# Self-driving toy car that changes into a dinosaur

**Who and why**
- Children from three, who like cars and dinosaurs and can't yet work a remote control.
- Parents want one gift that plays by itself, at about €25 in the shop.

**What it does**
- Drives about on its own and turns away from whatever it runs into.
- Stops, changes into a standing dinosaur with an opening mouth, roars and flashes.
- Changes back and drives on, with no help from the child.

**Targets**
- 200,000 a year.
- As a car: at most 230 × 125 × 100 mm, to fit the shelf box.
- As a dinosaur: at least 150 mm tall.
- At most 450 g with cells.
- At least 0.2 m/s as a car.
- Each change takes at most 3 s.
- It holds the dinosaur pose for the whole roar, also on weak cells.

**Use and abuse**
- Indoors, on dry, hard floors.
- Children will force the limbs that carry the toy. A hand torque of 0.45 N m must break nothing.
- No child's finger may reach the gears.

**Power**
- 4.5 V from three AA cells (IEC LR6, at most 14.5 mm across and 50.5 mm long).
- The cells can be reached only with a tool.

**Standards**
- EN 71-1 and EN 62115.

**Cost**
- At most €6.50 at the factory gate, without cells.

**Maker**
- A plastic toy factory with its own moulding shop and pin making, and hand assembly.
- At most two side slides in any mould.
- No equipment for welding or heat-staking plastic.

## Design

**Three load cases**

The toy has to drive, stand up and survive a child. Standing up is the hardest for the motor. If half of the allowed 450 g rests on the front wheels, they carry 2.2 N. The change starts with those wheels 82.5 mm ahead of the joint that lifts the body, so it needs 2.2 N × 0.0825 m = 0.18 N m. A child's hand adds the third case, 0.45 N m on the same joint.

**Getting tall by rearing up**

A level body on unfolding legs would need four driven legs. Instead, the whole chassis rears up about the rear axle. The car's two side bodies carry the front wheels and hinge on the chassis at a hip 41.5 mm ahead of the rear axle and 37 mm above the floor. They swing down 95° as legs, which shortens the wheelbase from 124 to 69 mm and pitches the chassis to 73°.

The neck axis then stands 134 mm high. The snout reaches 55 mm further at about 45°, so the dinosaur is about 173 mm tall. A pitch of 45° would be gentler, but the top of the head would then be only about 145 mm up.

**One shaft moves everything**

Separate motors for head, jaw and tail would each add a gear train to a €6.50 toy. One steel cross shaft carries both legs, and cranks on it work three moulded rods. As the hips turn 95°, the hood nods 28° as the skull, the tray below it drops 59° as the jaw, and the engine cover lifts 80° as the tail. The mouth therefore opens 31°. The small arms have no drive: a tab on each leg holds them up, and they fall when the legs swing away.

I also consider one motor for driving and changing, selected by its direction. The cross shaft has to go and return, so it uses both directions. The toy gets two motors.

**A gear ratio between two limits**

Both motors are bought brushed ones of size 130, which give 0.76 mN m at 6,400 rpm on 3 V. With a worm train at 35% efficiency, 0.18 N m needs at least 680 to 1. Turning 95° within 3 s allows at most about 1,200 to 1. A worm and three spur stages give 760 to 1. That is 0.20 N m at 50°/s, or 1.9 s for the change.

**Standing without current, yielding to a hand**

A train of spur gears alone would sink back unless the motor held it. The worm has a lead of 1.57 mm on a 5 mm pitch diameter, an angle of 5.7°, which can't be driven backwards as long as the friction stays above about 0.1. The pose then costs no motor current.

The same worm would let a child strip the teeth, so a sprung clutch sits between it and the hip. Six ridges with 30° flanks ride out of their grooves against 8.5 N. At a mean radius of 3.65 mm and a friction angle of 7° that is 23 mN m, or 0.27 N m at the hip through 11.5 to 1. Friction in the gears adds to it when the hand drives, and I expect 0.32 to 0.37 N m with grease.

**Turning away without steering**

Steering with a sensor would need another actuator and more electronics. Instead, two small driven wheels stand in a swivel 79 mm ahead of the rear axle. An upright shaft in its middle drives a crown gear on their axle. When a wall blocks the wheels, the shaft's pinion carries the crown gear round with it and turns the whole swivel until the wheels find a free way.

The same torque acts on the swivel in free running: 0.76 × 11.2 × 0.8 = 6.8 mN m. The treads run 12.3 mm off the axis, so 0.55 N of grip holds it straight. They are soft TPE for that reason, and the motor starts on a half-second ramp.

The wheels have a 10 mm radius, and 24.6 to 1 gives 0.27 m/s. The car rides on them and the rear wheels, with the front wheels 1 mm clear. As the chassis rears up, the drive leaves the floor.

**Cells, wires and fingers**

The cells lie across the car between rear axle and swivel. Lengthwise they would take about 10 mm more of the chassis. One screw holds their door. All four lamps sit on the chassis, and the two side lamps shine into the legs through curved slots, so no wire crosses a joint. Eight plugs join the wires to one board, which also carries a resettable fuse and two end switches that read the crank. The slots for the skull's rod and the tail's are 6.9 mm wide in the torso's back, too narrow for a child's finger.

**Materials and moulds**

At 200,000 a year the shells are injection moulded, with 1.5 mm walls and mostly 1° of draft. Polypropylene is cheaper than ABS but hardly takes cement, and with no welding in the factory most lenses, the wheel faces and the skull are cemented. So the shells are ABS and the red parts polycarbonate. The seam between chassis and torso runs through the hip bearings, and the arms' pivots lie in slots open toward it, which keeps the chassis mould within two slides.

In every gear mesh acetal runs on PA6, since like plastics wear each other faster. All bearings but the motors' own are plain moulded ones, which cost nothing extra. Most round pins are cut or headed from steel wire. The cross shaft is drawn hexagon bar, 5 mm across flats, so that sector, cranks and legs can't turn on it.

**Building it, and opening it again**

1. Contacts, switch, speaker, two lamps, rear lens and arms go into the chassis.
2. The swivel, its motor and the board follow.
3. The gearbox is closed on the bench, gets its shaft and rods, and drops in from above. The side lamps and all plugs follow.
4. Deck, tail, spoiler and torso close the body with six screws from below.
5. Head, jaw, legs, rear wheels, cells and door finish it.

The skull is cemented, and a cemented lens covers each hip screw. Only the cells are meant to be changed. I accept that at this price.

**Check against the brief**

- Car size: met, 202 × 111 × 90 mm over spoiler, side blades and snout.
- Dinosaur height: met, about 173 mm.
- Mass: estimated at 412 g, to be weighed. At 450 g the lift's 0.20 N m beats the 0.18 N m needed only if at most about half the weight is in front and the train reaches 35%. The centre of gravity and the losses have to be worked out.
- Speed: 0.27 m/s calculated, to be tested.
- Change: 1.9 s calculated, to be tested with worn cells.
- Holding the pose: to be tested. Grease may bring the worm's friction close to the 0.1 it needs, and the wheelbase is short. If the worm creeps, it needs a larger pitch diameter. The balance has to be calculated too: the centre of gravity must lie well between the axles, 69 mm apart.
- Driving, turning away and changing back unaided: to be tested over many cycles.
- Roar and flashes: open. Speaker and lamps are in the model, but the sounds and the controller's program aren't yet.
- Hand torque of 0.45 N m: to be tested. The clutch depends on its grease. Nearly dry it may hold to 0.5 N m, so the parts behind it have to bear the full 0.45. So do the hip's stops, which the clutch can't relieve. The stresses in both are still to be calculated.
- Fingers: to be tested with a probe behind the head, in the mouth and under the tail. The jaw's rod rises into the torso's skin beside the front of the skull rod's slot. Left open, that place would widen the slot to 12.4 mm, just where the head leaves a gap behind as it nods. A cover moulded on the torso, 1.1 mm proud of the skin, closes it and clears the jaw's rod by 0.7 mm. The tail rod's slot lies partly open once the tail is up. A width of 8.4 mm would suit the rod but be 1.5 mm more than in the rest of the back, so this slot is 6.9 mm wide too. If a finger still blocks the lift, the controller, once programmed, has to run it back to where it came from. It must do so when the motor takes more than 0.4 A for 0.15 s short of the end switch, or when that switch hasn't closed after 3 s. A free change takes about 0.3 A and 1.9 s. With the motor driving, the greased clutch slips at 0.27 N m or less, which is 1.0 mN m at the motor and about 0.4 A. It may then rattle without holding the current up for 0.15 s, and only the time limit ends the pinch. How hard and how long the toy pinches until then belongs to the same test. If it is too long, the lift needs a sensor that sees the clutch slip; if it is too hard, a weaker clutch spring.
- Cells: met. Three LR6 cells fit at 15 mm pitch, behind a screwed door. The longest need 49.5 mm from base to shoulder, and the ribs leave 49.95 mm.
- Floor: met for hard floors only. The swivel's disc clears the floor by 1.9 mm and will drag on carpet. Nothing is sealed against water.
- EN 71-1 and EN 62115: to be tested.
- Slides and joining: no plastic is welded or heat-staked. Two slides at most are reasoned for the chassis only; the other moulds have to be gone through with the moulding shop.
- Volume: to be confirmed with the moulding shop.
- Cost: not costed. The single lift motor, plain bearings, headed pins and steering without a sensor serve it.

design.py (build123d, millimetres) builds the pieces and their assembly, and ends with product, the parts list, where each made piece names the folder of its shop programs. Its other words: bodies: what moves as one, the first standing still; joins: how the copies of a body hold; joints: a tree, each at 0 in the pose drawn; flexible: thin and springy; stops: copies that meet at the end of a range; loops: pins that close a linkage; couples: gears, screws, belts and cables; followers: pushed along until they touch; rolls: how it runs on the floor; cables: drawn only; order: each copy with the way it comes from, and how far; show: about six seconds of the product at work; set: formed after fitting; along: threaded on before the wire is fixed; pushed: stays until it is moved on; yearly: how many are made in a year; spec: the ratings, loads, sizes and flows of such a product; drives: what moves each axis. Part 1 of 4:

FILE: design.py
"""Self-transforming dinosaur toy car. x runs forward from the rear axle, y to the left, z up from the floor."""

import functools
import math
from itertools import combinations

from build123d import *


# ---------------------------------------------------------------- general
WALL = 1.5
MID_WALL = 0.9                 # depth under the skin at which cavity and core shut off
DRAFT, SHUT_OFF = 1.0, 3.5     # degrees: on walls, and where the mould's halves close on each other
PLAY = 0.2                     # on the diameter of a moulded plain bearing
GRIP, KNURL_GRIP = 0.06, 0.02  # interference in gears, and in the other seats; made pins add a knurl 0.1 larger, drawn plain
HEX_GRIP = 0.1                 # interference across the flats in the cranks
BOND = 0.08                    # play in a cemented seat
PIN, JOURNAL = 2.0, 3.0        # gear, link and hinge pins; the middle of a stepped shaft, up to which its gears are pressed
AXLE = 2.5
LEAD_IN = 0.3
SCREW, SCREW_LENGTH, SCREW_HEAD = 2.2, 6.5, 4.2
PILOT, CLEAR, BOSS = 1.8, 2.5, 4.4
LED, LED_FLANGE = 3.0, 3.8     # T-1 lamp

# ---------------------------------------------------------------- axes (x, z), and their travel
WHEEL_R, TYRE_WIDTH = 22, 18
REAR_AXLE, FRONT_AXLE = (0, 22), (124, 23)
REAR_TYRE_Y, FRONT_TYRE_Y = 30, 32.6       # inner faces
HIP, NECK, TAIL, SHOULDER = (41.5, 37), (110, 44), (-4, 75), (85, 32.5)
SWIVEL_X, DRIVE_R = 79, 10
HIP_SWING, ARM_SWING = 95, 58
HIP_HEX, NECK_D, NECK_FLATS = 5, 5, 3.8    # the hip shaft across flats; the neck shaft, whose two flats time the jaw
NECK_BORE = NECK_D + PLAY

# ---------------------------------------------------------------- linkage (radius, angle in car form)
CRANK_HEAD, CRANK_TAIL = (6.6, 148), (7, 108)
SKULL_LEVER, JAW_LEVER, TAIL_LEVER = (20.5, 112), (9.9, 128), (8, 200)
# The rods have a T section: they buckle at 170 N or more, and the clutch slips at about 100 N in a rod.
ROD_THICK, TAIL_ROD_THICK, ROD_WIDTH, ROD_WALL, ROD_PLAY = 4.6, 4, 3, 1.6, 0.15
ROD_FLANGE, ROD_NECK, ROD_TAPER = (6, 2), 10, 9            # width and thickness; how far from the crank pin it starts, and its run-in
CRANK_Y, CHEEK_Y, CRANK_HUB = (-5.5, -2.5), (-18.2, -15.2), 8.8        # the head's rods run between the crank and its cheek
TAIL_ROD_Y, SKULL_ROD_Y, JAW_ROD_Y = -2.35, -10.25, -15.05
TAIL_PEG, TAIL_PEG_Y, TOE = 4, 2.8, 2.4    # the gearbox's wall keeps the rod on the peg
JAW_LEVER_Y, JAW_LEVER_ARM, JAW_LEVER_HUB = JAW_ROD_Y + ROD_THICK + ROD_PLAY, 3, (8.2, -17.7, -1)      # the hub: diameter, from, to
LONG_PIN, SKULL_PIN_D = 10, 3.5
TAIL_HINGE_PIN, TAIL_LINK_PIN, SKULL_LINK_PIN = 30, 20, 44.4
# Rests hold the rods up in line with their slots while the body is closed; the rods run clear of them.
SKULL_ROD_REST, TAIL_ROD_REST = (76, 48.3), (15.6, 53.3)

# ---------------------------------------------------------------- gears, greased with their bearings
FINE, COARSE = 0.5, 0.8                    # modules
SHIFT, BACKLASH = 0.3, 0.16                # pinions plus, wheels minus; backlash in modules on each gear
PINION, WORM_WHEEL, CLUTCH_WHEEL, LIFT_WHEEL, SECTOR = 10, 22, 30, 36, 32
IDLER_WHEEL, TRAVEL_WHEEL, CROWN = 28, 40, 22
CROWN_RADII = (5.3, 5.8, 6.4)              # where the sections of its teeth lie
CROWN_TIP, CROWN_ROOT, CROWN_BACK = 2.15, 3.25, 4.65       # from the upright shaft
CROWN_HUB, CROWN_SEAT = 8.4, 7.5           # the hub to each side: both ends bear on the cage, 0.2 away, and hold the mesh at its depth
SECTOR_TEETH, SECTOR_FIRST = 12, 103       # teeth that are moulded, and the angle of the first
WORM_PITCH_D, WORM_LENGTH = 5, 7
LIFT_WAY, CLUTCH_WAY = 120, 220            # direction to each gear pin from the one before it
GEARBOX_Y = (3.0, 21.3)
GEARBOX_MIDDLE = sum(GEARBOX_Y) / 2
ROOM_Y = (GEARBOX_Y[0] + WALL + 0.3, GEARBOX_Y[1] - WALL - 0.3)     # between the thrust faces
GEAR_FACE, COMPOUND = 2.5, 7.4
LIFT_WHEEL_Y, CLUTCH_Y, DOG_Y = 10.2, 9.6, 15.6
SECTOR_JOURNAL, SECTOR_HUB, SECTOR_FLANK = 8.4, 5.3, 40      # the flanks run back so many degrees to the hub's radius
HIP_STOP = 4.4                             # posts that the sector's flanks meet
GEARBOX = [(-18.9, 24.2, 2), (55, 24.2, 2), (57.2, 33, 6), (57.2, 45, 6), (42, 63, 6), (27.5, 63, 5), (21, 57.3, 3), (9.5, 57.3, 3),
           (6, 47.9), (-18.9, 47.9, 2)]
GEARBOX_SCREWS = [(48.5, 27.7), (24, 27.7), (13, 53.8)]
GEARBOX_KEY = (17, 4, 28)                  # x, width and top of the keys that drop between the chassis's ribs
# The clutch's gear lifts out of the pinion's grooves against 8.5 N: 0.32 to 0.37 N m at the hip when greased, 0.5 nearly dry.
DOGS, DOG_HEIGHT, DOG_SLOPE, CLUTCH_FLANGE, CLUTCH_RECESS, CLUTCH_HUB = 6, 0.55, 30, (9.6, 1.7), (5, 0.65), (5.6, 3.6)
CLUTCH_SPRING = dict(wire=0.5, outer=4.6, active_coils=3, free_length=6.3, fitted_length=4)
CLUTCH_COLLAR, CLUTCH_SHAFT_Y = (5.4, 0.9), (6.2, 25.9)
COLLAR_Y = DOG_Y + CLUTCH_HUB[1] + CLUTCH_SPRING["fitted_length"]
TRAVEL_MOTOR = (90.5, 6.3, 32.3)           # middle of its front face
MOTOR_D, MOTOR_FLATS, MOTOR_LENGTH, MOTOR_SHAFT = 20.1, 15.1, 25, 10   # size 130 can
MOTOR_BOSS, MOTOR_BOSS_HIGH = (6.15, 10), (1.7, 2.3)       # front and rear
MOTOR_PLAY = 0.12
CAP_Z, SWIVEL_NECK, IDLER_Z, IDLER_FOOT = TRAVEL_MOTOR[2] - WALL, 6, 23.2, 22
CAP_SCREWS = [(67, 8), (74, -13)]
GEAR_PIN, IDLER_PIN_LENGTH = 18, 10        # lengths of the ISO 2338 pins

# ---------------------------------------------------------------- swivelling drive
DISC_Z, CAGE_TOP, CAGE_HALF, DRIVE_Y, SWIVEL_SCREW = (1.9, 3.1), 18.8, (8.6, 10), 10.3, (12, 0)
UPRIGHT_Z, PINION_FACE, TRAVEL_GEAR_Z = (14, 35), 3, 26.6      # the upright shaft's top runs in the motor cap
SWIVEL_BUSH_Z = (19.6, 26.2)
DISC_WINDOW_X, SWIVEL_DISC_D, WHEEL_SLOT = -11.4, 34.2, (16.6, 5, 2)
TREAD_BORE, TREAD_WIDTH, TREAD_KEY, RIM_LIP, GATE_RECESS = 17, 2.4, (2.4, 0.7), (0.5, 0.8), 0.5        # key: wide, deep; lip: high, wide
DRIVE_AXLE_LENGTH = 2 * (DRIVE_Y + TREAD_WIDTH + 2 * RIM_LIP[1])       # the wheels are pressed on flush with its ends

# ---------------------------------------------------------------- chassis and torso
FLOOR, SEAM = 7.5, 37
HALF, FRONT_HALF, NOSE_HALF = 29.3, 22.3, 19.5
REAR_X, WAIST_X, FRONT_X = -24, 71, 102.5
REAR_KNEE, REAR_FOOT = (-20.5, 20), -12
RING_D, WELL_D, RING_Z, WELL_TOP = 44, 36, 2.5, 21
CELL_D, CELL_LENGTH, CELL_PITCH = 14.3, 50.3, 15       # IEC LR6 (AA)
CELL_X, CELL_Z = 12.5, 15.2
BAY, BAY_HALF, BAY_TOP = (4.8, 50.2), 27.5, 22.6
CONTACT_THICK, CONTACT_LEAN, CONTACT_RAMP, CONTACT_Z = 0.15, 15, 45, 13.9      # degrees above and below the crest, and its height
CELL_STOP = (25.55, 24.4)                  # ribs that stop a cell's base and its shoulder before a tongue is overbent
CONTACTS = [(0.5, 1), (2, 1), (1.5, -1), (0, -1)]      # place in cell pitches, and side
CONTACT_TOP, CONTACT_BEND, TONGUE_WIDTH, TAB_WIDTH, CONTACT_BASE = BAY_TOP + WALL, 0.9, 8, 6, 1
DOOR, DOOR_SCREW, DOOR_HOOK_Y, DOOR_HOOK = (3, 54.6), (-4.5, 0), 16, 12
KEEPER = (4.6, 0.4)                        # washer that keeps the screw in the open door
SHELL_SCREWS = [(-15, 25.3), (66.5, 25), (98.2, 17.9)]
SWITCH, SWITCH_TRAVEL = (-4.5, 17), 3
SWITCH_CASE, SWITCH_PITCH = (6.7, 12.7, 6.4), 4.7
SPEAKER, SPEAKER_D = (-8.8, -12, 29), 27
SOUND_SLOTS = [(-1, 6), (-4.5, 8), (-8, 10)]           # x, length
REAR_LENS_HALF, REAR_LENS_Z = 20, 27
REAR_LED, HEAD_LED, POD_LED = (-16, -1.5, 26), (119.3, 0, 43), (HIP[0] - 9, SEAM)      # all on the chassis
POD_LED_Y = HALF - WALL - 1.1              # their flanges lie inside the wall
SHELF = (122.8, -8.5, 3.6)                 # inside the torso's nose, for the head lamp and the jaw lever's cradle
BOARD, BOARD_Z, BOARD_THICK = (-2, 60, -26, -0.5), 29.5, 1.2
BOARD_SCREWS, BOARD_RESTS = [(11.5, -17.4), (56.3, -7.2)], [(7.5, -3), (30, -13), (49, -23)]
WIRE = 0.9                                 # 28 AWG
POWER_SOCKET = dict(pitch=2, size=(5.9, 4.5, 6), offset=0.55, plug=2)          # JST B2B-PH-K; plug: how far it stands out
SMALL_SOCKET = dict(pitch=1.5, size=(4.5, 3.5, 4.5), offset=0.45, plug=1.1)    # JST B2B-ZR
SOCKETS = {  # the first pin, the way to the second, and the kind
    "cells": ((1.2, -22.8), 90, POWER_SOCKET), "travel": ((1.2, -14.8), 90, POWER_SOCKET), "lift": ((1.2, -6.8), 90, POWER_SOCKET),
    "speaker": ((24.5, -22.9), 0, SMALL_SOCKET), "tail lamp": ((13, -3), 0, SMALL_SOCKET), "left pod": ((19.3, -3), 0, SMALL_SOCKET),
    "right pod": ((25.6, -3), 0, SMALL_SOCKET), "head lamp": ((56.5, -23), 90, SMALL_SOCKET)}
WIRE_FORK = (85, -11, 37)
END_SWITCHES = [(HIP[0] - 8.5, -4), (HIP[0] + 8.5, -4)]        # for the car and for the dinosaur
HOME_BODY, HOME_HEIGHT = 2.4, 3.3          # its case, and the plunger's tip with the legs at their stop
HOME_PRESSED = 1.1                         # of 2 of travel; it closes at 0.4, which is 5 degrees before the stop
TORSO_TOP, TORSO_BACK, NECK_TOP, ROD_SLOT_HALF = 66, 61, 61.6, 10.9
ROD_SLOT_X, ROD_SLOT_INNER = 63, 4         # the skull rod's slot in the torso is too narrow for a child's finger
HIP_BUSH, HIP_HUB = 9.6, (10.6, GEARBOX_Y[1] + 0.15, 43)       # the hub: diameter, from, to

# ---------------------------------------------------------------- deck, spoiler, tail
DECK_TOP, FENDER_Z, FENDER_HALF = 71, 50.5, 51
DECK_RIM = [(-40, 62), (-22.6, FENDER_Z), (16, FENDER_Z), (21, 55.5), (30, 59.8), (70, 59.8)]
DECK_SCREWS = [(-15, 16), (11, 13)]
PANEL_LINE, DECK_SEAM, DECK_LOUVRES = 0.7, 15, (-19.5, -23.5, -26)
FENDER_RINGS = [((10.6, 48.7), (5.2, 2.4)), ((15.2, 34.6), (4.8, 4.4))]      # middle and size in plan
FENDER_LINES = [[(9.5, 47.8), (6.9, 44.4), (-19, 44.4)], [(15.9, 36.3), (17, 39.5)], [(3, 35.6), (-2.6, 33.9), (-9, 33.9)]]
STRUT, STRUT_SEAT = (2.8, 21), DECK_TOP - 2.1
STRUT_TOP = [(12.8, DECK_TOP + 1.2), (4, 76.6), (-4.2, 80.6)]
WING_HALF, WING_Z, WING_TILT = 39.4, 79.8, 8.5
TAIL_LUG_Y = (11, 15)
TAIL_RIM, TAIL_HEEL = 72.5, 69.6
TAIL_ROWS = [  # x, then (y, z) of the skirt, the shoulder and the ridge
    (-18, (10.4, 60), (9.4, 75), (4, 76)),
    (-4, (10.6, 60), (9.6, 80), (4, 81.3)),
    (15, (11.4, 60), (10.2, 82), (4, 83.6)),
    (30, (12.2, 60), (10.8, 81), (4, 83)),
    (46, (12.4, 60), (10.8, 77.5), (4, 80))]
TIP_ROWS = [
    (40, (12.8, 58), (10.8, 76.6), (4, 79.8)),
    (50, (13.2, 58), (11, 74.8), (4, 78)),
    (60, (12.4, 58), (10, 71.8), (4, 74.6)),
    (74, (9.8, 58), (8, 67.6), (3, 69.4))]
TAIL_BANDS, TAIL_CREASE = [(14.2, 9.5), (43, 9.5)], 5.2     # x and half width; y
PIPE_X, PIPE_PITCH, PIPE_Z = 31, 7.6, 74.3

# ---------------------------------------------------------------- head
SKULL_ROWS = [  # x, then (y, z) of the skirt, the cheek, the brow and the crown
    (68, (25, 24), (24, 57), (18, 66), (8, 68.5)),
    (86, (27.8, 24), (26.8, 59), (20, 71.5), (8, 74.5)),
    (103, (28.6, 24), (27.6, 60), (21.5, 72), (8, 75.3)),
    (118, (28.6, 24), (27.6, 57), (21, 67.5), (8, 72.3)),
    (130, (28, 24), (27, 53), (19, 63), (8, 67.5)),
    (142, (25.6, 24), (24.6, 48), (16, 58), (7, 62)),
    (153, (21.4, 24), (20.6, 44), (13, 52), (5.5, 55.3)),
    (161, (16.4, 24), (15.8, 41), (10, 47), (4, 49.3)),
    (168, (10, 24), (9.5, 36), (6.5, 40), (3, 41.5))]
SKULL_RIM = [(64, 55), (82, 41.5), (92, 41.5), (102.5, 55), (116, 55), (130, 38.5), (140, 39.5), (154, 39), (159, 35), (175, 35)]
SNOUT = [(55, 0), (55, 40), (150, 40), (160, 19, 10), (165.5, 6, 14), (165.5, 0)]
WINDSCREEN = [(116.5, 0), (116.5, 5.2), (107, 12.4), (104, 20.5), (109, 22.3), (120.5, 21), (127.5, 12.6), (141.5, 6.8), (141.5, 0)]
BROW_LINE = [(97.5, 21), (104, 23.6), (120, 23.4), (127, 24.6)]
SCREEN_DEPTH = 3.1             # from the roof down to the pane's underside
PALATE_SCREW, PALATE_Z = (148, 7.5), 38.5
PALATE_Y, THROAT_R = 20, 25.5
GUSSET_X = 143                             # the side plates run so far forward on the gum
NAPE_RIB = (97.8, 103.6, 22.3, 57, 66.2)   # x, x, y, z, z of the lap that joins the skull to each side plate
PALATE_TOP = [(GUSSET_X, PALATE_Z + 1), (GUSSET_X, 41.5), (119, 58), (107, 65.2), (NAPE_RIB[1], NAPE_RIB[4]), (NAPE_RIB[0], NAPE_RIB[4]),
              (NAPE_RIB[0], NAPE_RIB[3])]
PALATE_BOTTOM = [(104.3, 52), (104.5, 41), (107, PALATE_Z), (113, PALATE_Z), (115.8, 41.5), (116.6, 50), (127.5, PALATE_Z)]
CHEEK_R, JAW_HALF, JAW_FLOOR, TONGUE_Z = 9.3, 25.2, 16, 22.5
CHEEK_PAD, CHEEK_PAD_Y = 9.4, 22           # inside each cheek, for the shaft's flats
JAW_TOP = [(175, 32), (133, 29), (117.3, 49.7)]
JAW_BOTTOM = [(111, 34.8), (126.5, 16.5), (126.5, 5)]
JAW_FLOOR_EDGE = [(128, 25), (143, 15)]     # where the floor ends, so that it passes the chest
GUM = [(133.8, 0), (133.8, 23), (141, 22.4), (151.5, 18.2), (158.6, 12.6), (161.4, 5.2), (161.4, 0)]
UPPER_TEETH = [(137, 22, -4), (146.2, 19.5, -22), (154.6, 14.8, -38), (159.6, 7.9, -69)]     # x, y, heading
LOWER_TEETH = [(141.6, 21.4), (150.6, 17.6), (157.2, 11.4), (160.4, 2.3)]

# ---------------------------------------------------------------- legs and arms
COVER_Y, LEG_Y = 30.5, 32
LEG_SEAM = [(10, LEG_Y), (136, LEG_Y, 30), (149, 29.5, 20), (166, 19)]     # in plan
LEG_ROWS = [  # x, then (y, z) of the top, the shoulder, the flank and the sill
    (54, (36, 50), (41, 45), (41.5, 36), (40, 29)),
    (69, (36, 49.5), (41, 44), (41.5, 35), (40, 26.5)),
    (77, (37, 49), (45.3, 42), (46, 30), (45, 17.5)),
    (88, (38, 49), (45.6, 44), (46, 30), (45.2, 15)),
    (98, (39, 51), (47, 45.5), (46.4, 32), (45.2, 15)),
    (109, (41, 55), (50.5, 49.5), (50, 38), (45.5, 15)),
    (122, (42, 56), (52, 51), (52, 40), (47, 15)),
    (134, (41, 52.5), (50.5, 47.5), (50, 38), (46, 17)),
    (144, (38, 47.5), (46.5, 42), (45, 34), (42, 22)),
    (151.5, (32, 44), (39.5, 39.5), (37.5, 32), (35, 23)),
    (156, (25, 42), (30.5, 38.5), (28, 32), (25, 23)),
    (159, (16, 41), (21, 38), (18.5, 32), (16, 23))]
ARCH_R, POD_Y = 23.5, 52
POD_LENS = [(32, 43.5), (38, 46), (60, 43), (60, 32), (38, 26.5), (32, 28.5)]
POD_HATCH, POD_LINES = (37.5, 53.5), [[(36.9, 51), (35.4, 47.8)], [(44.6, 56.6), (39.2, 48.9)], [(41, 49), (46, 55.6), (60, 48.2)]]
CREST_PANEL = [(114.5, 57.7), (121, 57.7), (126.5, 54.6), (114.5, 56.2)]
FIN_LOUVRES = (53.6, 55.8, 58, 60.2)       # heights of the grooves in the fin's lens
LOUVRE_X, LOUVRE_PITCH, POD_LEDGE = 33, 5.4, POD_Y - WALL
FIN_LENS, FIN_LENS_Y = [(41.5, 76), (43, 63), (54, 52.5), (66, 60), (52, 78)], 37
DISC, DISC_D, DISC_Y = (88.7, 29), 23, 47
DISC_PEGS = [(81.5, 32.5), (91.5, 36.5)]
BLADE = [(82.5, 31), (84.5, 33.6), (100, 29.6), (115, 24.5), (119.4, 22), (120.6, 19), (118.6, 16.4), (108, 13), (93, 11), (90, 13)]
BLADE_Y = (52.3, 55.3)
LEG_SCREWS = [(36, 50, 32.5), (81, 23, 32.5), (101, 45, 32.5), (149.8, 35.5, 30), (62, 36.5, 32.5)]    # x, z, y of the head's seat
HUB_RIBS = [(0, 18), (55, 15), (113, 11.5), (157, 13), (203, 13), (250, 14), (305, 14)]        # angle and reach
TAB, TAB_Z, TAB_Y = (93, 103), 16.45, 22.8
ARM_Y, ARM_STOP_X = (25.6, 29.7), 75
ARM_JOURNAL, ARM_FLANGE = (6, 16.75), (8.2, 19.1, 20.55)       # diameter and inner end; diameter, from, to
CLAW_SET = (10, 41, 1.1)                   # the inner face leans out between these x, so that the claws pass the jaw
UPPER_ARM = [(-6, -0.5), (-3, 4.8), (3.5, 5), (10, 0.3), (14.5, -8), (11, -15.5), (4, -14), (-3.7, -6.8)]
FOREARM = [(7, -16), (9, -8.6), (29, -7.8), (30, -12.6), (20, -16)]
HAND = [[(26, -8.4), (29.6, -3.4), (34, -6.4), (33.6, -13), (27, -13.4)],
        [(28.4, -6), (30.6, 0.4), (34.5, 2), (38.6, 0.2), (33, -5.4)],
        [(31, -4.9), (37.5, -3.6), (41, -6.2), (37.5, -8), (31, -9)],
        [(30, -9.6), (35, -9.5), (39, -12.6), (35, -14.2), (30, -13.9)]]

# ---------------------------------------------------------------- road wheels and axles
HUB_D, SPOKES, HUB_STUDS, TREAD_BLOCKS, TREAD_RIBS = 28, 7, 21, 24, 48
TYRE_BOSS, TYRE_WEB = 5.2, 12.8            # heights above the inner face
AXLE_HEAD = (4.6, 0.9)
STUB_LENGTH = FRONT_TYRE_Y + TYRE_WEB + 0.2 - COVER_Y - 0.1
AXLE_SEAT, AXLE_CAP = REAR_TYRE_Y + TYRE_WEB + 0.2, 3.4
REAR_AXLE_LENGTH, HIP_SHAFT, NECK_SHAFT = 2 * AXLE_SEAT + AXLE_CAP, 70, 2 * JAW_HALF
HIP_SCREW, HIP_SCREW_LENGTH, HIP_SCREW_Y = 2, 6, HIP_SHAFT / 2 + WALL      # ISO 7045
HIP_TAP_DRILL, HIP_TAP_DEPTH, HIP_DRILL_DEPTH, HEX_SEAT = 1.6, 5.5, 7, 4.5


# ================================================================ ways to draw
def place(way, u, v, h):
    """A point from its two coordinates across an axis and its height along it."""
    return Vector({"x": (h, u, v), "y": (u, h, v), "z": (u, v, h)}[way])


def polar(centre, radius, angle):
    return centre[0] + radius * math.cos(math.radians(angle)), centre[1] + radius * math.sin(math.radians(angle))


def bearing(a, b):
    return math.degrees(math.atan2(b[1] - a[1], b[0] - a[0]))


def both(half):
    """A symmetric outline from the half that starts and ends on the centre line."""
    inner = half[1:-1]
    return [*inner, *((p[0], -p[1], *p[2:]) for p in inner[::-1])]


def pairs(points):
    return [(x, side * y) for x, y in points for side in (1, -1)]


def rect(u0, u1, v0, v1, r=0):
    return [(u0, v0, r), (u1, v0, r), (u1, v1, r), (u0, v1, r)]


def inset(corners, by):
    """The outline with every side moved inward; by is one size, or one for each side."""
    n = len(corners)
    by = by if isinstance(by, list) else [by] * n
    turn = math.copysign(1, sum(corners[k - 1][0] * p[1] - p[0] * corners[k - 1][1] for k, p in enumerate(corners)))
    out = []
    for k, p in enumerate(corners):
        a = (Vector(*p[:2]) - Vector(*corners[k - 1][:2])).normalized()
        b = (Vector(*corners[(k + 1) % n][:2]) - Vector(*p[:2])).normalized()
        cross = a.X * b.Y - a.Y * b.X
        mitre = Vector(-a.Y - b.Y, a.X + b.X) * ((by[k - 1] + by[k]) / 2 / (1 + a.dot(b)))
        shift = (b * by[k - 1] - a * by[k]) / cross if abs(cross) > 0.6 else mitre
        q = Vector(*p[:2]) + shift * turn
        r = max(p[2] - by[k] * math.copysign(1, cross * turn), 0.4) if len(p) > 2 and p[2] else 0
        out.append((q.X, q.Y, r))
    return out


def outline(corners, way="z", h=0):
    """A face from corners (u, v) or (u, v, radius)."""
    points, runs = [place(way, p[0], p[1], h) for p in corners], []
    for k, p in enumerate(points):
        r = corners[k][2] if len(corners[k]) > 2 else 0
        a, b = (points[k - 1] - p).normalized(), (points[(k + 1) % len(points)] - p).normalized()
        half = math.radians(a.get_angle(b)) / 2
        runs.append((p + a * (r / math.tan(half)), p + (a + b).normalized() * (r / math.sin(half) - r),
                     p + b * (r / math.tan(half))) if r else (p, p))
    edges = []
    for k, run in enumerate(runs):
        if (run[0] - runs[k - 1][-1]).length > 1e-6:
            edges.append(Edge.make_line(runs[k - 1][-1], run[0]))
        if len(run) == 3:
            edges.append(Edge.make_three_point_arc(*run))
    return Face(Wire(edges))


def pad(corners, way, start, end, draft=DRAFT):
    """An outline extruded along an axis from start to end; it narrows toward the end by the draft."""
    along = place(way, 0, 0, end - start)
    solid = Solid.extrude(outline(corners, way, start), along)
    sides = [f for f in solid.faces() if abs(f.normal_at().dot(along.normalized())) < 0.5]
    return solid.draft(sides, Plane(place(way, 0, 0, start), z_dir=along), draft) if draft else solid


def post(at, way, start, end, d, draft=0.6):
    """A round boss, pin or hole of diameter d at its start, which narrows toward its end."""
    plane, length = Plane(place(way, *at, start), z_dir=place(way, 0, 0, end - start)), abs(end - start)
    if not draft:
        return Solid.make_cylinder(d / 2, length, plane)
    return Solid.make_cone(d / 2, d / 2 - length * math.tan(math.radians(draft)), length, plane)


def block(x0, x1, y0, y1, z0, z1):
    return Solid.make_box(abs(x1 - x0), abs(y1 - y0), abs(z1 - z0), Plane((min(x0, x1), min(y0, y1), min(z0, z1))))


def hexagon(centre, flats, turn=0):
    return [polar(centre, flats / math.sqrt(3), turn + 60 * k) for k in range(6)]


def strip(a, b, width):
    """A slot outline with round ends from a to b."""
    way, r = bearing(a, b), width / 2
    return [(*polar(p, r * math.sqrt(2), way + turn), r) for p, turn in ((a, 135), (a, 225), (b, -45), (b, 45))]


def turned(profile, way="z", at=(0, 0)):
    """A profile of (radius, height) revolved about an axis."""
    wire = Wire.make_polygon([place(way, at[0] + r, at[1], h) for r, h in profile])
    return Solid.revolve(Face(wire), 360, Axis(place(way, *at, 0), place(way, 0, 0, 1)))


def flipped(shape):
    return shape.mirror(Plane.XZ)


def twin(*shapes):
    return [*shapes, *(flipped(s) for s in shapes)]


def fused(first, *others):
    return first.fuse(*others)


def level(corners, way, h):
    return [tuple(place(way, p[0], p[1], h)) for p in corners]


def wide(corners):
    return [(x, side * y, z) for x, y, z in corners for side in (1, -1)]


def facets(corners, depth=0.0, edge=1.0):
    """The faceted solid that spans the corners. At the skin its edges are rounded; with depth it is what lies that far under the skin."""
    points, planes = [tuple(p) for p in corners], []
    for a, b, c in combinations(points, 3):
        u, v = [q - p for p, q in zip(a, b)], [q - p for p, q in zip(a, c)]
        n = (u[1] * v[2] - u[2] * v[1], u[2] * v[0] - u[0] * v[2], u[0] * v[1] - u[1] * v[0])
        if (size := math.hypot(*n)) > 1e-6:
            heights = [sum(i * (q - p) for i, p, q in zip(n, a, point)) / size for point in points]
            for sign in (1, -1):
                if max(sign * h for h in heights) < 1e-4:
                    planes.append((sum(abs(h) < 0.3 for h in heights), size, Vector(*n) * (sign / size), Vector(*a)))
    kept = []
    for _, _, n, a in sorted(planes, key=lambda p: (-p[0], -p[1])):
        if all(n.get_angle(m) > 5 for m, _ in kept):
            kept.append((n, n.dot(a) - (depth or edge)))
    faces = []
    for n, d in kept:
        plane = Plane(n * d, z_dir=n)
        ring = [plane.from_local_coords((u, v)) for u, v, _ in rect(-400, 400, -400, 400)]
        for m, e in kept:
            if m is not n:
                cut = []
                for p, q in zip(ring, ring[1:] + ring[:1]):
                    hp, hq = m.dot(p) - e, m.dot(q) - e
                    cut += [p] * (hp <= 0) + ([p + (q - p) * (hp / (hp - hq))] if hp * hq < 0 else [])
                ring = cut
        ring = [p for k, p in enumerate(ring) if (p - ring[k - 1]).length > 1e-6]
        if len(ring) > 2:
            faces.append(Face(Wire.make_polygon(ring)))
    solid = Solid(Shell(faces))
    return solid if depth or not edge else solid.offset_3d([], edge, kind=Kind.ARC)


def even(rows, count):
    """Rows at even steps, on curves that pass through the given ones and never overshoot them."""
    flat = [(r[0], *(v for p in r[1:] for v in p)) for r in rows]
    steps = [math.hypot(b[0] - a[0], 0.7 * max(abs(v - u) for u, v in zip(a[1:], b[1:]))) for a, b in zip(flat, flat[1:])]
    rates = [[(v - u) / h for u, v in zip(a, b)] for a, b, h in zip(flat, flat[1:], steps)]
    slopes = [rates[0], *([2 * p * q / (p + q) if p * q > 0 else 0 for p, q in zip(a, b)] for a, b in zip(rates, rates[1:])), rates[-1]]
    out = []
    for i in range(count):
        s, k = i * sum(steps) / (count - 1), 0
        while k < len(steps) - 1 and s > steps[k]:
            s, k = s - steps[k], k + 1
        t, h = s / steps[k], steps[k]
        r = [(1 + 2 * t) * (1 - t) ** 2 * a + t * (1 - t) ** 2 * h * p + t * t * (3 - 2 * t) * b + t * t * (t - 1) * h * q
             for a, b, p, q in zip(flat[k], flat[k + 1], slopes[k], slopes[k + 1])]
        out.append((r[0], list(zip(r[1::2], r[2::2]))))
    return out


def body(rows, soft, depth=0.0, count=12):
    """A smooth solid along x through sections of corners (y, z).

    soft: the share of its sides that each corner's blend takes. With depth: what lies that far under the skin."""
    rows, wires = even(rows, count), []
    for i, (x, corners) in enumerate(rows):
        (xa, before), (xb, after), n = rows[max(i - 1, 0)], rows[min(i + 1, count - 1)], len(corners)
        if depth:
            by = []
            for k in range(n):
                side = (Vector(*corners[(k + 1) % n]) - Vector(*corners[k])).normalized()
                run = sum((Vector(*after[j % n]) - Vector(*before[j % n]) for j in (k, k + 1)), Vector()) / (2 * (xb - xa))
                by.append(depth * min(math.hypot(1, side.cross(run).Z), 2.2))
            corners = inset(corners, by)
        p = [Vector(x, c[0], c[1]) for c in corners]
        blends = [(q + (p[k - 1] - q) * soft[k][0], q, q + (p[(k + 1) % n] - q) * soft[k][1]) for k, q in enumerate(p)]
        edges = []
        for k, blend in enumerate(blends):
            if soft[k - 1][1] + soft[k][0] < 1:
                edges.append(Edge.make_line(blends[k - 1][2], blend[0]))
            if soft[k][0]:
                edges.append(Edge.make_bezier(*blend))
        wires.append(Wire(edges))
    return Solid.make_loft(wires)


def even_sided(rows, soft, depth=0.0, count=12):
    """body() for rows that give the left half, from the skirt up."""
    full = [(r[0], *r[1:], *((-y, z) for y, z in r[:0:-1])) for r in rows]
    return body(full, [*soft, *(s[::-1] for s in soft[::-1])], depth, count)


def boss(at, way, root, face, d=BOSS):
    """A screw boss from its root to its face."""
    return post(at, way, face, root, d, -0.6)


def web(at, root, face, width=BOSS):
    """Fills the slit between a boss and the side wall next to it."""
    return pad(rect(at[0] - width / 2 + 0.5, at[0] + width / 2 - 0.5, at[1], at[1] + math.copysign(6, at[1])), "z", face, root, -0.6)


def pilot(at, way, face, depth):
    """The cored hole for a tapping screw; the depth's sign is its way."""
    return post(at, way, face - math.copysign(0.01, depth), face + depth, PILOT, 0.55)


def cut(*shapes):
    add(list(shapes), mode=Mode.SUBTRACT, clean=False)


def join(*shapes):
    add(list(shapes), clean=False)


def keep(shape):
    add(shape, mode=Mode.INTERSECT, clean=False)


def chain(points, width):
    """The outline of a line of even width through the points; a third number is the radius of a bend."""
    sides = []
    for side in (1, -1):
        run = []
        for k, p in enumerate(points):
            here = Vector(*p[:2])
            a = (here - Vector(*points[k - 1][:2])).normalized() if k else (Vector(*points[1][:2]) - here).normalized()
            b = (Vector(*points[k + 1][:2]) - here).normalized() if k + 1 < len(points) else a
            q = here + Vector(-a.Y - b.Y, a.X + b.X) * (side * width / 2 / (1 + a.dot(b)))
            run.append((q.X, q.Y, p[2] - math.copysign(width / 2, side * a.cross(b).Z) if len(p) > 2 else 0))
        sides += run[::side]
    return sides


def ring(at, way, start, end, outer, inner):
    return post(at, way, start, end, outer, 0).cut(post(at, way, start, end, inner, 0))


def oval(at, size, z0, z1):
    return Solid.extrude(Face(Wire([Edge.make_ellipse(size[0] / 2, size[1] / 2, Plane((*at, z0)))])), (0, 0, z1 - z0))


def mouthed(at, way, start, end, d, both_ends=False):
    """A round hole with a lead-in at its start, or at both ends."""
    r, s = d / 2, math.copysign(LEAD_IN, end - start)
    far = [(r, end - s), (r + LEAD_IN, end)] if both_ends else [(r, end)]
    return turned([(0, start), (r + LEAD_IN, start), (r, start + s), *far, (0, end)], way, at)


def saddle(at, d, top):
    """The outline of a slot whose round end is a bearing of diameter d; it flares toward its mouth at the height top."""
    r, way = d / 2, math.copysign(1, top - at[1])
    half, floor = r * math.tan(math.radians(45 - SHUT_OFF / 2)), at[1] - way * r
    mouth = half + abs(top - floor) * math.tan(math.radians(SHUT_OFF))
    return [(at[0] - mouth, top), (at[0] + mouth, top), (at[0] + half, floor, r - 0.01), (at[0] - half, floor, r - 0.01)]


def flatted(at, y0, y1, play, draft=0.0):
    """A hole for the neck shaft and its flats."""
    half = (NECK_FLATS + play) / 2
    return post(at, "y", y0, y1, NECK_D + play, draft) & pad(rect(at[0] - NECK_D, at[0] + NECK_D, at[1] - half, at[1] + half), "y", y0, y1, draft)


def lamp_holder(at, way, root, top, slit=180, depth=5.6):
    """A slit tube in which a lamp is glued by its flange, and the room in it; the wires leave through the slit."""
    room = [post(at, way, top - 1, top + 1, LED_FLANGE + BOND, 0), post(at, way, top, top - depth, LED + 0.4),
            pad(strip(at, polar(at, 2.8, slit), 2.2), way, top + 1, top - 5.6, 0.6)]
    return post(at, way, top, root, LED_FLANGE + 2.2, -0.6), room


# ================================================================ head
SKULL_PIN, JAW_PIN, TAIL_PIN = polar(NECK, *SKULL_LEVER), polar(NECK, *JAW_LEVER), polar(TAIL, *TAIL_LEVER)
HEAD_CRANK_PIN, TAIL_CRANK_PIN = polar(HIP, *CRANK_HEAD), polar(HIP, *CRANK_TAIL)


@functools.cache
def skull_loft(depth):
    return even_sided(SKULL_ROWS, [(0, 0), (0.08, 0.2), (0.2, 0.25), (0.75, 0.5)], depth, 13)


def nape(depth):
    return facets(wide([(71.5, 10, 20), (72.5, 10, 53), (77.5, 10, 64), (86.5, 10, 80), (74.5, 23, 20), (75.5, 23, 53), (80.5, 23, 64),
                        (87, 36, 20), (92, 36, 80), (180, 36, 20), (180, 36, 80)]), depth, 0)


@functools.cache
def skull_skin(depth):
    """The hood: a loft, faceted at the nape and scooped at the temples."""
    temple = facets([(66, 8.5, 82), (96, 8.5, 82), (104, 32, 82), (66, 32, 82), (66, 20.5, 61.5), (91, 20.5, 61.5), (94, 32, 58),
                     (66, 32, 58)], -depth, 0)
    return (skull_loft(depth) & nape(depth) & pad(inset(both(SNOUT), depth), "z", 20, 80, 2)).cut(*twin(temple))


def under_skull():
    """Below the rim, with the arch that spans the neck and the way for the neck rod."""
    arch = both([(30, 0), (30, 23.2), (47, 23), (55.8, 17.2), (55.8, ROD_SLOT_HALF + 0.3), (60, ROD_SLOT_HALF), (60, 0)])
    neck = [(y, z) for z, y in arch]
    return pad([*SKULL_RIM, (175, 10), (64, 10)], "y", -45, 45, 0).fuse(pad(neck, "x", 64, 84, 0))


@functools.cache
def make_skull():
    with BuildPart() as skull:
        add(skull_skin(0))
        # raised bonnet panel and roof plate, sunk eye sockets
        for panel in ([(142.8, 0), (142.8, 7.4), (131, 12.6), (131, 14), (160, 7), (160, 0)],
                      [(87, 0), (87, 10), (97, 9.5), (100, 5), (100, 0)]):
            join(skull_loft(-0.5) & pad(both(panel), "z", 46, 80, 0))
        cut(*twin(pad([(129.5, 17.5), (158, 10.5), (158, 30), (126, 32)], "z", 30, 80, 0).cut(skull_loft(0.45))))
        # stepped plates on the nape, and the crease behind each eye
        join(nape(-0.6) & block(70, 84, -7.5, 7.5, 61, 71), nape(-1.1) & block(70, 79, -9.5, 9.5, 60, 62))
        cut(*twin(pad(chain(BROW_LINE, PANEL_LINE), "z", 50, 80, 0).cut(skull_loft(0.3))))
        cut(skull_skin(WALL))
        cut(under_skull())
        cut(pad(both(WINDSCREEN), "z", 55, 80, 0.6))
        for at in pairs([PALATE_SCREW]):
            join(boss(at, "z", 62, PALATE_Z + WALL) & skull_loft(MID_WALL))
            cut(pilot(at, "z", PALATE_Z + WALL, 14.5))
        # ribs that are cemented to the palate's side plates, and shut the link pin in
        x0, x1, y, low, _ = NAPE_RIB
        join(*twin(pad(rect(x0, x1, y + BOND, y + BOND + 1.1), "z", low, 75, -0.55) & skull_loft(MID_WALL)))
    return skull.part


@functools.cache
def make_windscreen():
    with BuildPart() as screen:
        add(skull_loft(-0.5) & pad(inset(both(WINDSCREEN), BOND), "z", 55, 80, 0.6))
        cut(pad(inset(both(WINDSCREEN), 1.6), "z", 55, 80, -0.6).cut(skull_loft(0.1)))
        # flange that is cemented under the roof
        join(skull_loft(WALL + BOND) & (pad(inset(both(WINDSCREEN), -1.2), "z", 55, 80, 0.6) & pad(rect(95, 150, -18, 18), "z", 55,
                80, 0.6)))
        cut(skull_loft(0).translate((0, 0, -SCREEN_DEPTH)))
    return screen.part


def palate_cheek(inner, outer):
    """A slab that leans outward, as the palate's side plates do."""
    lean = 40 * math.tan(math.radians(DRAFT))
    return pad([(inner, 30), (outer, 30), (outer + lean, 70), (inner + lean, 70)], "x", 90, 140, 0)


@functools.cache
def make_palate():
    with BuildPart() as palate:
        add(pad(both(GUM), "z", PALATE_Z + WALL, 35.5, 2))
        cut(pad(inset(both([(128, 0), (128, 23.3), *GUM[2:]]), WALL), "z", 35, PALATE_Z, 2))
        for x, y, heading in UPPER_TEETH:
            tooth = facets([*level(rect(-2.5, 2.5, -0.55, 0.55), "z", 36), *level(rect(-0.7, 0.7, -0.45, 0.45), "z", 31.6)], 0, 0)
            join(*twin(tooth.rotate(Axis.Z, heading).translate((x, y, 0))))
        # throat, struck from the neck axis
        sweep_of = pad([NECK, (140, PALATE_Z + 1), (140, 10), polar(NECK, 36, -72)], "y", -25, 25, 0) & block(100, 140, -25, 25, 10,
                PALATE_Z + 1)
        join(ring(NECK, "y", -22, 22, 2 * THROAT_R, 2 * (THROAT_R - WALL)) & sweep_of & pad(rect(100, 145, -19.4, 19.4), "z", 41, 15))
        # side plates, with the neck bearings and the eyes for the rod's pin
        join(*twin(pad([*PALATE_TOP, *PALATE_BOTTOM, (136, PALATE_Z)], "y", 15, 25, 0) & palate_cheek(PALATE_Y - 0.2, PALATE_Y + 1.3)))
        join(*twin(post(NECK, "y", PALATE_Y + 1, CHEEK_PAD_Y - 0.15, 8.4)))
        x0, x1, y, low, high = NAPE_RIB
        lap = [(PALATE_Y + 1, low), (y, low), (y - (high - low) * math.tan(math.radians(0.55)), high), (PALATE_Y + 1, high)]
        join(*twin(pad(lap, "x", x0, x1, 0)))
        cut(post(NECK, "y", -30, 30, NECK_BORE, 0), *twin(mouthed(SKULL_PIN, "y", y, 15, SKULL_PIN_D + ROD_PLAY)))
        cut(*[post(at, "z", 30, 45, CLEAR, 0) for at in pairs([PALATE_SCREW])])
    return palate.part


@functools.cache
def jaw_skin(depth):
    """The tray, with its sides carried up past the cheeks, and the tongue raised from below."""
    plan = both([(92, 0), (92, JAW_HALF + 0.25), (141, JAW_HALF + 0.25, 36), (158, 16.4, 14), (163.6, 2.5), (163.6, 0)])
    tray = pad(inset(plan, depth), "z", 58, JAW_FLOOR + depth)
    tray = tray.fillet(3.6 - depth, [e for e in tray.edges().group_by(Axis.Z)[0] if e.center().X > 100])
    return tray.cut(pad(inset(both([(115, 0), (115, 18), (139, 18, 20), (153, 10, 8), (155, 0)]), -depth), "z", 15, TONGUE_Z + depth, 25))


def behind_jaw_floor():
    between_cheeks = pad(rect(80, 150, -JAW_HALF + 1.3, JAW_HALF - 1.3), "z", 4, 26, SHUT_OFF)
    return pad([(85, 25), *JAW_FLOOR_EDGE, (142, 5), (85, 5)], "y", -30, 30, 0) & between_cheeks


def jaw_profile():
    return pad([*JAW_TOP, NECK, *JAW_BOTTOM, (175, 5)], "y", -40, 40, 0).fuse(post(NECK, "y", -40, 40, 2 * CHEEK_R + 0.02, 0))


@functools.cache
def make_jaw():
    with BuildPart() as jaw:
        add(jaw_skin(0))
        cut(jaw_skin(WALL))
        keep(jaw_profile())
        cut(behind_jaw_floor())
        for at in pairs(LOWER_TEETH):
            join(turned([(0, 17), (1.7, 17), (1.4, 31), (0.5, 34.8), (0, 34.8)], "z", at) & jaw_skin(0.4))
        seat = rect(NECK[0] - CHEEK_PAD / 2, NECK[0] + CHEEK_PAD / 2, CHEEK_PAD_Y, JAW_HALF - 0.7)
        join(*twin(pad(seat, "z", NECK[1] - CHEEK_PAD / 2, NECK[1] + CHEEK_PAD / 2, 0.6) & jaw_profile()))
        # the shaft's ends show in the cheeks
        cut(flatted(NECK, -30, 30, -KNURL_GRIP))
    return jaw.part


# ================================================================ arms
def limb(corners, top, depth=0.0, edge=1.3, bevel=0.9):
    """A rounded segment of the arm."""
    return facets([*level(inset(corners, -0.15), "y", ARM_Y[0] - 3), *level(corners, "y", top - 2.2),
                   *level(inset(corners, bevel), "y", top)], depth, edge)


def inside_arm():
    """All that lies inboard of the arm's inner face."""
    x0, x1, lean = CLAW_SET
    return pad([(-40, 0), (-40, ARM_Y[0]), (x0, ARM_Y[0]), (x1, ARM_Y[0] + lean), (70, ARM_Y[0] + lean), (70, 0)], "z", -40, 40, 0)


@functools.cache
def make_left_arm():
    """Built about the shoulder."""
    with BuildPart() as arm:
        add(limb(UPPER_ARM, ARM_Y[1], 0, 1.4, 2))
        join(limb(FOREARM, ARM_Y[1] - 0.3, 0, 1.3, 1.4))
        join(limb(HAND[0], ARM_Y[1] - 0.15, 0, 1.1),
             *[limb(claw, ARM_Y[1] - 0.6 - 0.1 * k, 0, 0.8, 0.5) for k, claw in enumerate(HAND[1:])])
        cut(inside_arm(), limb(UPPER_ARM, ARM_Y[1], WALL, 1.4, 2))
        # scales along the upper arm, and the elbow's ring
        cut(*[pad(strip(polar((-4, -12), 14, 30 + 8 * k), polar((-4, -12), 19, 30 + 8 * k), 0.7), "y", ARM_Y[1] - 0.3, 32, 0)
              for k in range(5)])
        cut(ring((8.6, -10.4), "y", ARM_Y[1] - 0.25, 32, 4.4, 3))
        # journal, with the flange that chassis and torso trap
        (d, end), (flange, y0, y1) = ARM_JOURNAL, ARM_FLANGE
        join(post((0, 0), "y", ARM_Y[0], ARM_Y[1], flange + 0.1, -0.6) & limb(UPPER_ARM, ARM_Y[1], 0.5, 1.4, 2))
        join(turned([(0, ARM_Y[0] + 1), (d / 2, ARM_Y[0] + 1), (d / 2, y1), (flange / 2 - LEAD_IN, y1), (flange / 2, y1 - LEAD_IN),
                     (flange / 2, y0), (d / 2, y0), (d / 2, end), (0, end)], "y"))
        cut(post((0, 0), "y", end, ARM_Y[1] - WALL, 2.8))
    return arm.part


# ================================================================ legs
def leg_loft(depth):
    rows = [(x, (4, top[1] + 0.045 * (top[0] - 4)), top, shoulder, flank, sill, (4, sill[1] - 0.045 * (sill[0] - 4)))
            for x, top, shoulder, flank, sill in LEG_ROWS]
    return body(rows, [(0, 0), (0.15, 0.55), (0.45, 0.35), (0.65, 0.65), (0.3, 0.08), (0, 0)], depth, 22)


def pod(depth):
    outer = [(26.3, 27.5), (26.3, 46), (31.5, 56.5), (43, 59), (62.5, 49), (66.3, 40.7), (66.3, 30.5), (47.8, 20), (35.5, 20)]
    return facets([*level(inset(outer, -1.2), "y", 26), *level(outer, "y", 45), *level(inset(POD_LENS, -2.6), "y", POD_Y)], depth)

def fin(depth):
    outer = [(30.5, 50), (37.1, 66.3), (49.2, 70.3), (61.1, 50)]
    return facets([*level(inset(outer, -0.7), "y", 26), *level(outer, "y", 39),
                   *level([(33, 50), (35.2, 55.5), (45, 58.7), (50.1, 50)], "y", 46)], depth)


def sill_blade(depth, top, y):
    return pad(inset([(57, 35), (58, top - 5.5), (80, top + 2.6, 34), (100, top - 9), (100, 35)], depth), "y", 26, y - depth, 4)


def crest(depth):
    return facets([*level([(101, 48), (107, 60), (122, 60.3), (139, 50), (139, 44)], "y", 26),
                   *level([(103, 48), (108, 58.8), (121.5, 59), (135, 51), (135, 46)], "y", 41)], depth)


def knob(depth):
    outer = [(104.3, 52), (107.1, 62.5), (111.4, 62.5), (113.3, 52)]
    return facets([*level(inset(outer, -0.7), "y", 26), *level(outer, "y", 42)], depth, 1.2)


def bumper(depth):
    lip = [(138, 45, 20.5), (149, 45, 20.7), (155.4, 35.5, 20.4), (159.6, 23, 20), (160, 14, 19.7), (138, 14, 19.5),
           (138, 44, 27), (147.5, 43.6, 27), (153.5, 34.5, 26.8), (157.6, 23, 26.6), (158, 14, 26.9), (138, 14, 28)]
    return facets(lip, depth, 1.4)


@functools.cache
def leg_skin(depth):
    """The left side body without its wheel arch."""
    return fused(leg_loft(depth), pod(depth), fin(depth), sill_blade(depth, 55.5, 35.5), sill_blade(depth, 51, 42.3), crest(depth),
                 knob(depth), bumper(depth))


def inboard(by=0.0):
    """All that lies inboard of the seam between leg and cover."""
    return pad(inset([*LEG_SEAM, (166, -10), (10, -10)], by), "z", -10, 90, 0)


def arch(depth):
    return post(FRONT_AXLE, "y", 20, 60, 2 * (ARCH_R + depth) - 0.4, -DRAFT)


def fin_window(gap=0.0):
    return pad(inset(FIN_LENS, gap), "y", FIN_LENS_Y - gap, 28, -SHUT_OFF)


@functools.cache
def make_left_leg():
    with BuildPart() as leg:
        add(leg_skin(0))
        join(post(DISC, "y", 43, DISC_Y, DISC_D + 3.6, 12))
        # hatch and panel lines on the pod, and the sunk panel in the crest
        lines = [ring(POD_HATCH, "y", 44, 54, 4.4, 3), post(POD_HATCH, "y", 44, 54, 1.4, 0),
                 *[pad(chain(line, PANEL_LINE), "y", 44, 54, 0) for line in POD_LINES]]
        cut(*[line.cut(pod(0.35)) for line in lines])
        cut(pad(CREST_PANEL, "y", 41.2, 40.6, 20))
        cut(leg_skin(WALL).cut(arch(WALL)))
        cut(arch(0))
        for (x, z, seat), depth in zip(LEG_SCREWS, (13, 9.5, 10, 5.7, 14)):
            join(boss((x, z), "y", 54, seat + WALL) & leg_skin(MID_WALL))
            cut(pilot((x, z), "y", seat + WALL, depth))
        cut(inboard())
        # the pod's lens lies on a ledge, and goes in after the hip screw
        join(pad(inset(POD_LENS, -1.2), "y", POD_Y - MID_WALL, POD_LEDGE - 1.2))
        cut(pad(POD_LENS, "y", POD_LEDGE, POD_Y + 1, 0), pad(inset(POD_LENS, 1.4), "y", POD_Y - 4, POD_Y, 0))
        cut(fin_window(), *[post(at, "y", 43, DISC_Y + 1, 2.6, 0) for at in DISC_PEGS])
    return leg.part


def lamp_slot():
    """The arc in which the pod's lamp stands as the leg swings."""
    r, half, top = math.dist(HIP, POD_LED), LED / 2 + 0.6, LEG_Y + 0.8
    ends = [post(polar(HIP, r, 180 + a), "y", COVER_Y - 1, top, 2 * half, SHUT_OFF) for a in (0, HIP_SWING)]
    lean = (top - COVER_Y + 1) * math.tan(math.radians(SHUT_OFF))
    arc = turned([(r - half + 0.1, COVER_Y - 1), (r + half - 0.1, COVER_Y - 1), (r + half - 0.1 - lean, top), (r - half + 0.1 + lean, top)],
                 "y", HIP)
    return (arc & pad([HIP, *(polar(HIP, 20, 180 + HIP_SWING * k / 2) for k in range(3))], "y", 20, 40, 0)).fuse(*ends)


@functools.cache
def make_left_cover():
    with BuildPart() as cover:
        add(leg_skin(0) & inboard().cut(inboard(WALL)))
        # hip hub: a journal inside, and a blind hexagon socket whose floor is screwed to the shaft's end
        hub, inner, outer = HIP_HUB
        join(post(HIP, "y", COVER_Y + 0.5, inner, HIP_BUSH - PLAY + 0.05), post(HIP, "y", LEG_Y - 0.5, outer, hub))
        # gussets that carry the hub's moment out to the screws and the rim
        for angle, reach in HUB_RIBS:
            blade = pad(strip(HIP, polar(HIP, reach, angle), 1.3), "y", LEG_Y - 0.5, outer, 0.55)
            join(blade & turned([(0, COVER_Y), (reach + 1, COVER_Y), (reach + 1, LEG_Y + 2), (hub / 2, outer - 0.5), (0, outer - 0.5)], "y", HIP))
        join(post(FRONT_AXLE, "y", LEG_Y - 0.5, FRONT_TYRE_Y + TYRE_BOSS - 0.3, 5.8))
        # tab that lifts the arm, and the ribs round the wheel
        join(pad(rect(*TAB, TAB_Z - WALL, TAB_Z), "y", COVER_Y + 0.5, TAB_Y, 0.5))
        join(ring(FRONT_AXLE, "y", COVER_Y - 0.3, COVER_Y + 0.5, 44, 41.6) & block(90, 137, 20, 40, 20, 60),
             block(FRONT_AXLE[0] - 0.6, FRONT_AXLE[0] + 0.6, COVER_Y - 0.3, COVER_Y + 0.5, 27, 44.4))
        join(*[post((x, z), "y", seat + WALL, 24, 7, -DRAFT).cut(inboard(WALL / 2)) for x, z, seat in LEG_SCREWS])
        # the hexagon grips for HEX_SEAT and the stub axle's seat for 3 mm; both are drafted for the rest
        socket, stub, grip = hexagon(HIP, HIP_HEX - 2 * KNURL_GRIP), AXLE - KNURL_GRIP, COVER_Y + 3
        mouth, bottom = HIP_SHAFT / 2 - HEX_SEAT, HIP_SHAFT / 2
        cut(pad(socket, "y", mouth, 20, -0.55), pad(socket, "y", mouth, bottom, 0), post(HIP, "y", inner - 0.01, inner + 0.8, HIP_HEX + 1.6, 45))
        cut(post(HIP, "y", 30, 45, HIP_SCREW + 0.4, 0), post(HIP, "y", HIP_SCREW_Y, outer + 1, hub - 2 * WALL, -DRAFT))
        cut(post(FRONT_AXLE, "y", 20, grip, stub, 0), post(FRONT_AXLE, "y", grip, 45, stub, -0.55))
        cut(*[post((x, z), "y", seat, 20, SCREW_HEAD + 0.5, -DRAFT) for x, z, seat in LEG_SCREWS],
            *[post((x, z), "y", 20, 40, CLEAR, 0) for x, z, _ in LEG_SCREWS])
        cut(*[pad(rect(FRONT_AXLE[0] + x - 2, FRONT_AXLE[0] + x + 2, 20.5, 25), "y", 20, 40, 0) for x in (-6, 6)])
        cut(lamp_slot())
    return cover.part


@functools.cache
def make_left_pod_lens():
    with BuildPart() as lens:
        add(pad(inset(POD_LENS, BOND), "y", POD_LEDGE, POD_Y + 0.3, 0))
        field = pad(inset(POD_LENS, 1.1), "y", POD_Y + 0.4, POD_Y - 0.4, 12)
        cut(*[field & pad(rect(x, x + LOUVRE_PITCH - 1.1, 20, 50), "y", POD_Y + 0.4, POD_Y - 0.5, 12)
              for x in (LOUVRE_X + k * LOUVRE_PITCH for k in range(5))])
    return lens.part


@functools.cache
def make_left_fin_lens():
    with BuildPart() as lens:
        add(fin(-0.15).cut(fin(WALL)) & fin_window(0.06))
        cut(*[pad(rect(52, 64, z - 0.4, z + 0.4), "y", 30, 40, 0).cut(fin(0.2)) for z in FIN_LOUVRES])
        cut(inboard(-BOND), leg_loft(-0.1), pod(-0.1), sill_blade(-0.1, 55.5, 35.5))
    return lens.part


def blade(depth):
    return facets([*level(inset(BLADE, -0.3), "y", DISC_Y - 3), *level(BLADE, "y", BLADE_Y[1] - 1.6),
                   *level(inset(BLADE, 1.2), "y", BLADE_Y[1])], depth, 0.8)


def behind_blade():
    """All that lies behind the blade's rim, but for its foot on the disc."""
    return block(60, 135, 30, BLADE_Y[0], 0, 55).cut(post(DISC, "y", DISC_Y + 0.4, BLADE_Y[1], DISC_D + 0.2, -SHUT_OFF))


@functools.cache
def make_left_ornament():
    r = DISC_D / 2
    with BuildPart() as ornament:
        add(blade(0))
        cut(behind_blade())
        join(turned([(0, DISC_Y), (r, DISC_Y), (r + 0.1, DISC_Y + 0.4), (r - 0.2, DISC_Y + 2.4), (r - 1.4, DISC_Y + 2.4),
                     (r - 1.9, DISC_Y + WALL), (0, DISC_Y + WALL)], "y", DISC))
        cut(blade(WALL).cut(turned([(r - 1.2, 40), (r, 40), (r + 0.1, 56), (r - 1.5, 56)], "y", DISC)))
        # sunk panel, stud at the tip, and the pegs that go into the leg
        cut(pad([(88, 29.6, 1), (112, 22.6, 1), (112, 18, 1), (94, 14.6, 1.5)], "y", BLADE_Y[1] + 0.1, BLADE_Y[1] - 0.35, 20))
        join(*[post(at, "y", DISC_Y + 0.5, DISC_Y - 3, 2.6 - BOND, 0) for at in DISC_PEGS],
             post((116, 19.8), "y", BLADE_Y[1] - 0.5, BLADE_Y[1] + 0.3, 3.6, 10))
    return ornament.part


def mirrored(left):
    """The right-hand piece of a pair."""
    with BuildPart() as right:
        add(left)
        mirror(about=Plane.XZ, mode=Mode.REPLACE)
    return right.part


def make_right_arm():
    return mirrored(make_left_arm())


def make_right_leg():
    return mirrored(make_left_leg())


def make_right_cover():
    return mirrored(make_left_cover())


def make_right_pod_lens():
    return mirrored(make_left_pod_lens())


def make_right_fin_lens():
    return mirrored(make_left_fin_lens())


def make_right_ornament():
    return mirrored(make_left_ornament())


# ================================================================ rear deck, spoiler, tail
def fender(depth):
    return facets([(-22.3, 25, 46), (-22.3, FENDER_HALF + 1.5, 46), (17, FENDER_HALF + 1.5, 46), (23, 25, 46), (-21, 46, 61),
                   (16.5, 46, 61),
                   (-19.5, 33, 66), (19.3, 33, 66), (-19.5, 25, 66.6), (21, 25, 66.6)], depth)


def flap(depth):
    return facets([(8, 26, 44), (8, 50, 44), (19, 50, 44), (32, 33, 44), (32, 26, 44), (9, 26.4, 64), (9, 36, 62), (17, 47, 53),
                   (29.6, 32.4, 61), (29.6, 26.4, 64)], depth)


def horn(depth):
    return facets([(21, 13.2, 54), (21, 30.3, 54), (43, 30.3, 54), (60, 13.2, 54), (22, 13.6, 72), (22, 24.5, 71.6), (22, 30, 66),
                   (41, 30, 65), (55, 13.6, 68.6), (46, 14, 73.6), (40, 23, 72.8)], depth)


@functools.cache
def deck_skin(depth):
    middle = facets(wide([(-30.5, 24, 46), (-30, 24, 62), (-22, 20, DECK_TOP), (-23, 31.8, 46), (-22.5, 31.3, 64), (30, 31.8, 46),
                          (29.5, 31.3, 64), (29, 24, DECK_TOP)]), depth)
    scoop = facets([(-20.4, 34, 58), (-20.4, 45, 58), (14, 41, 58), (14, 37, 58), (-19, 36.6, 70), (-19, 42, 69), (-11, 36.8, 69.6),
                    (-11, 41.6, 68.6)], depth, 2.2)
    return fused(middle, *twin(fender(depth), flap(depth), scoop, horn(depth)))


def under_deck():
    """Below the skirt, and the torso that it saddles."""
    saddle = both([(40, 0), (40, HALF + 0.3), (56.3, HALF + 0.1), (TORSO_TOP + 0.4, 24.9), (TORSO_TOP + 0.4, 0)])
    return pad([*DECK_RIM, (70, 30), (-40, 30)], "y", -60, 60, 0).fuse(pad([(y, z) for z, y in saddle], "x", 15, 70, 0))
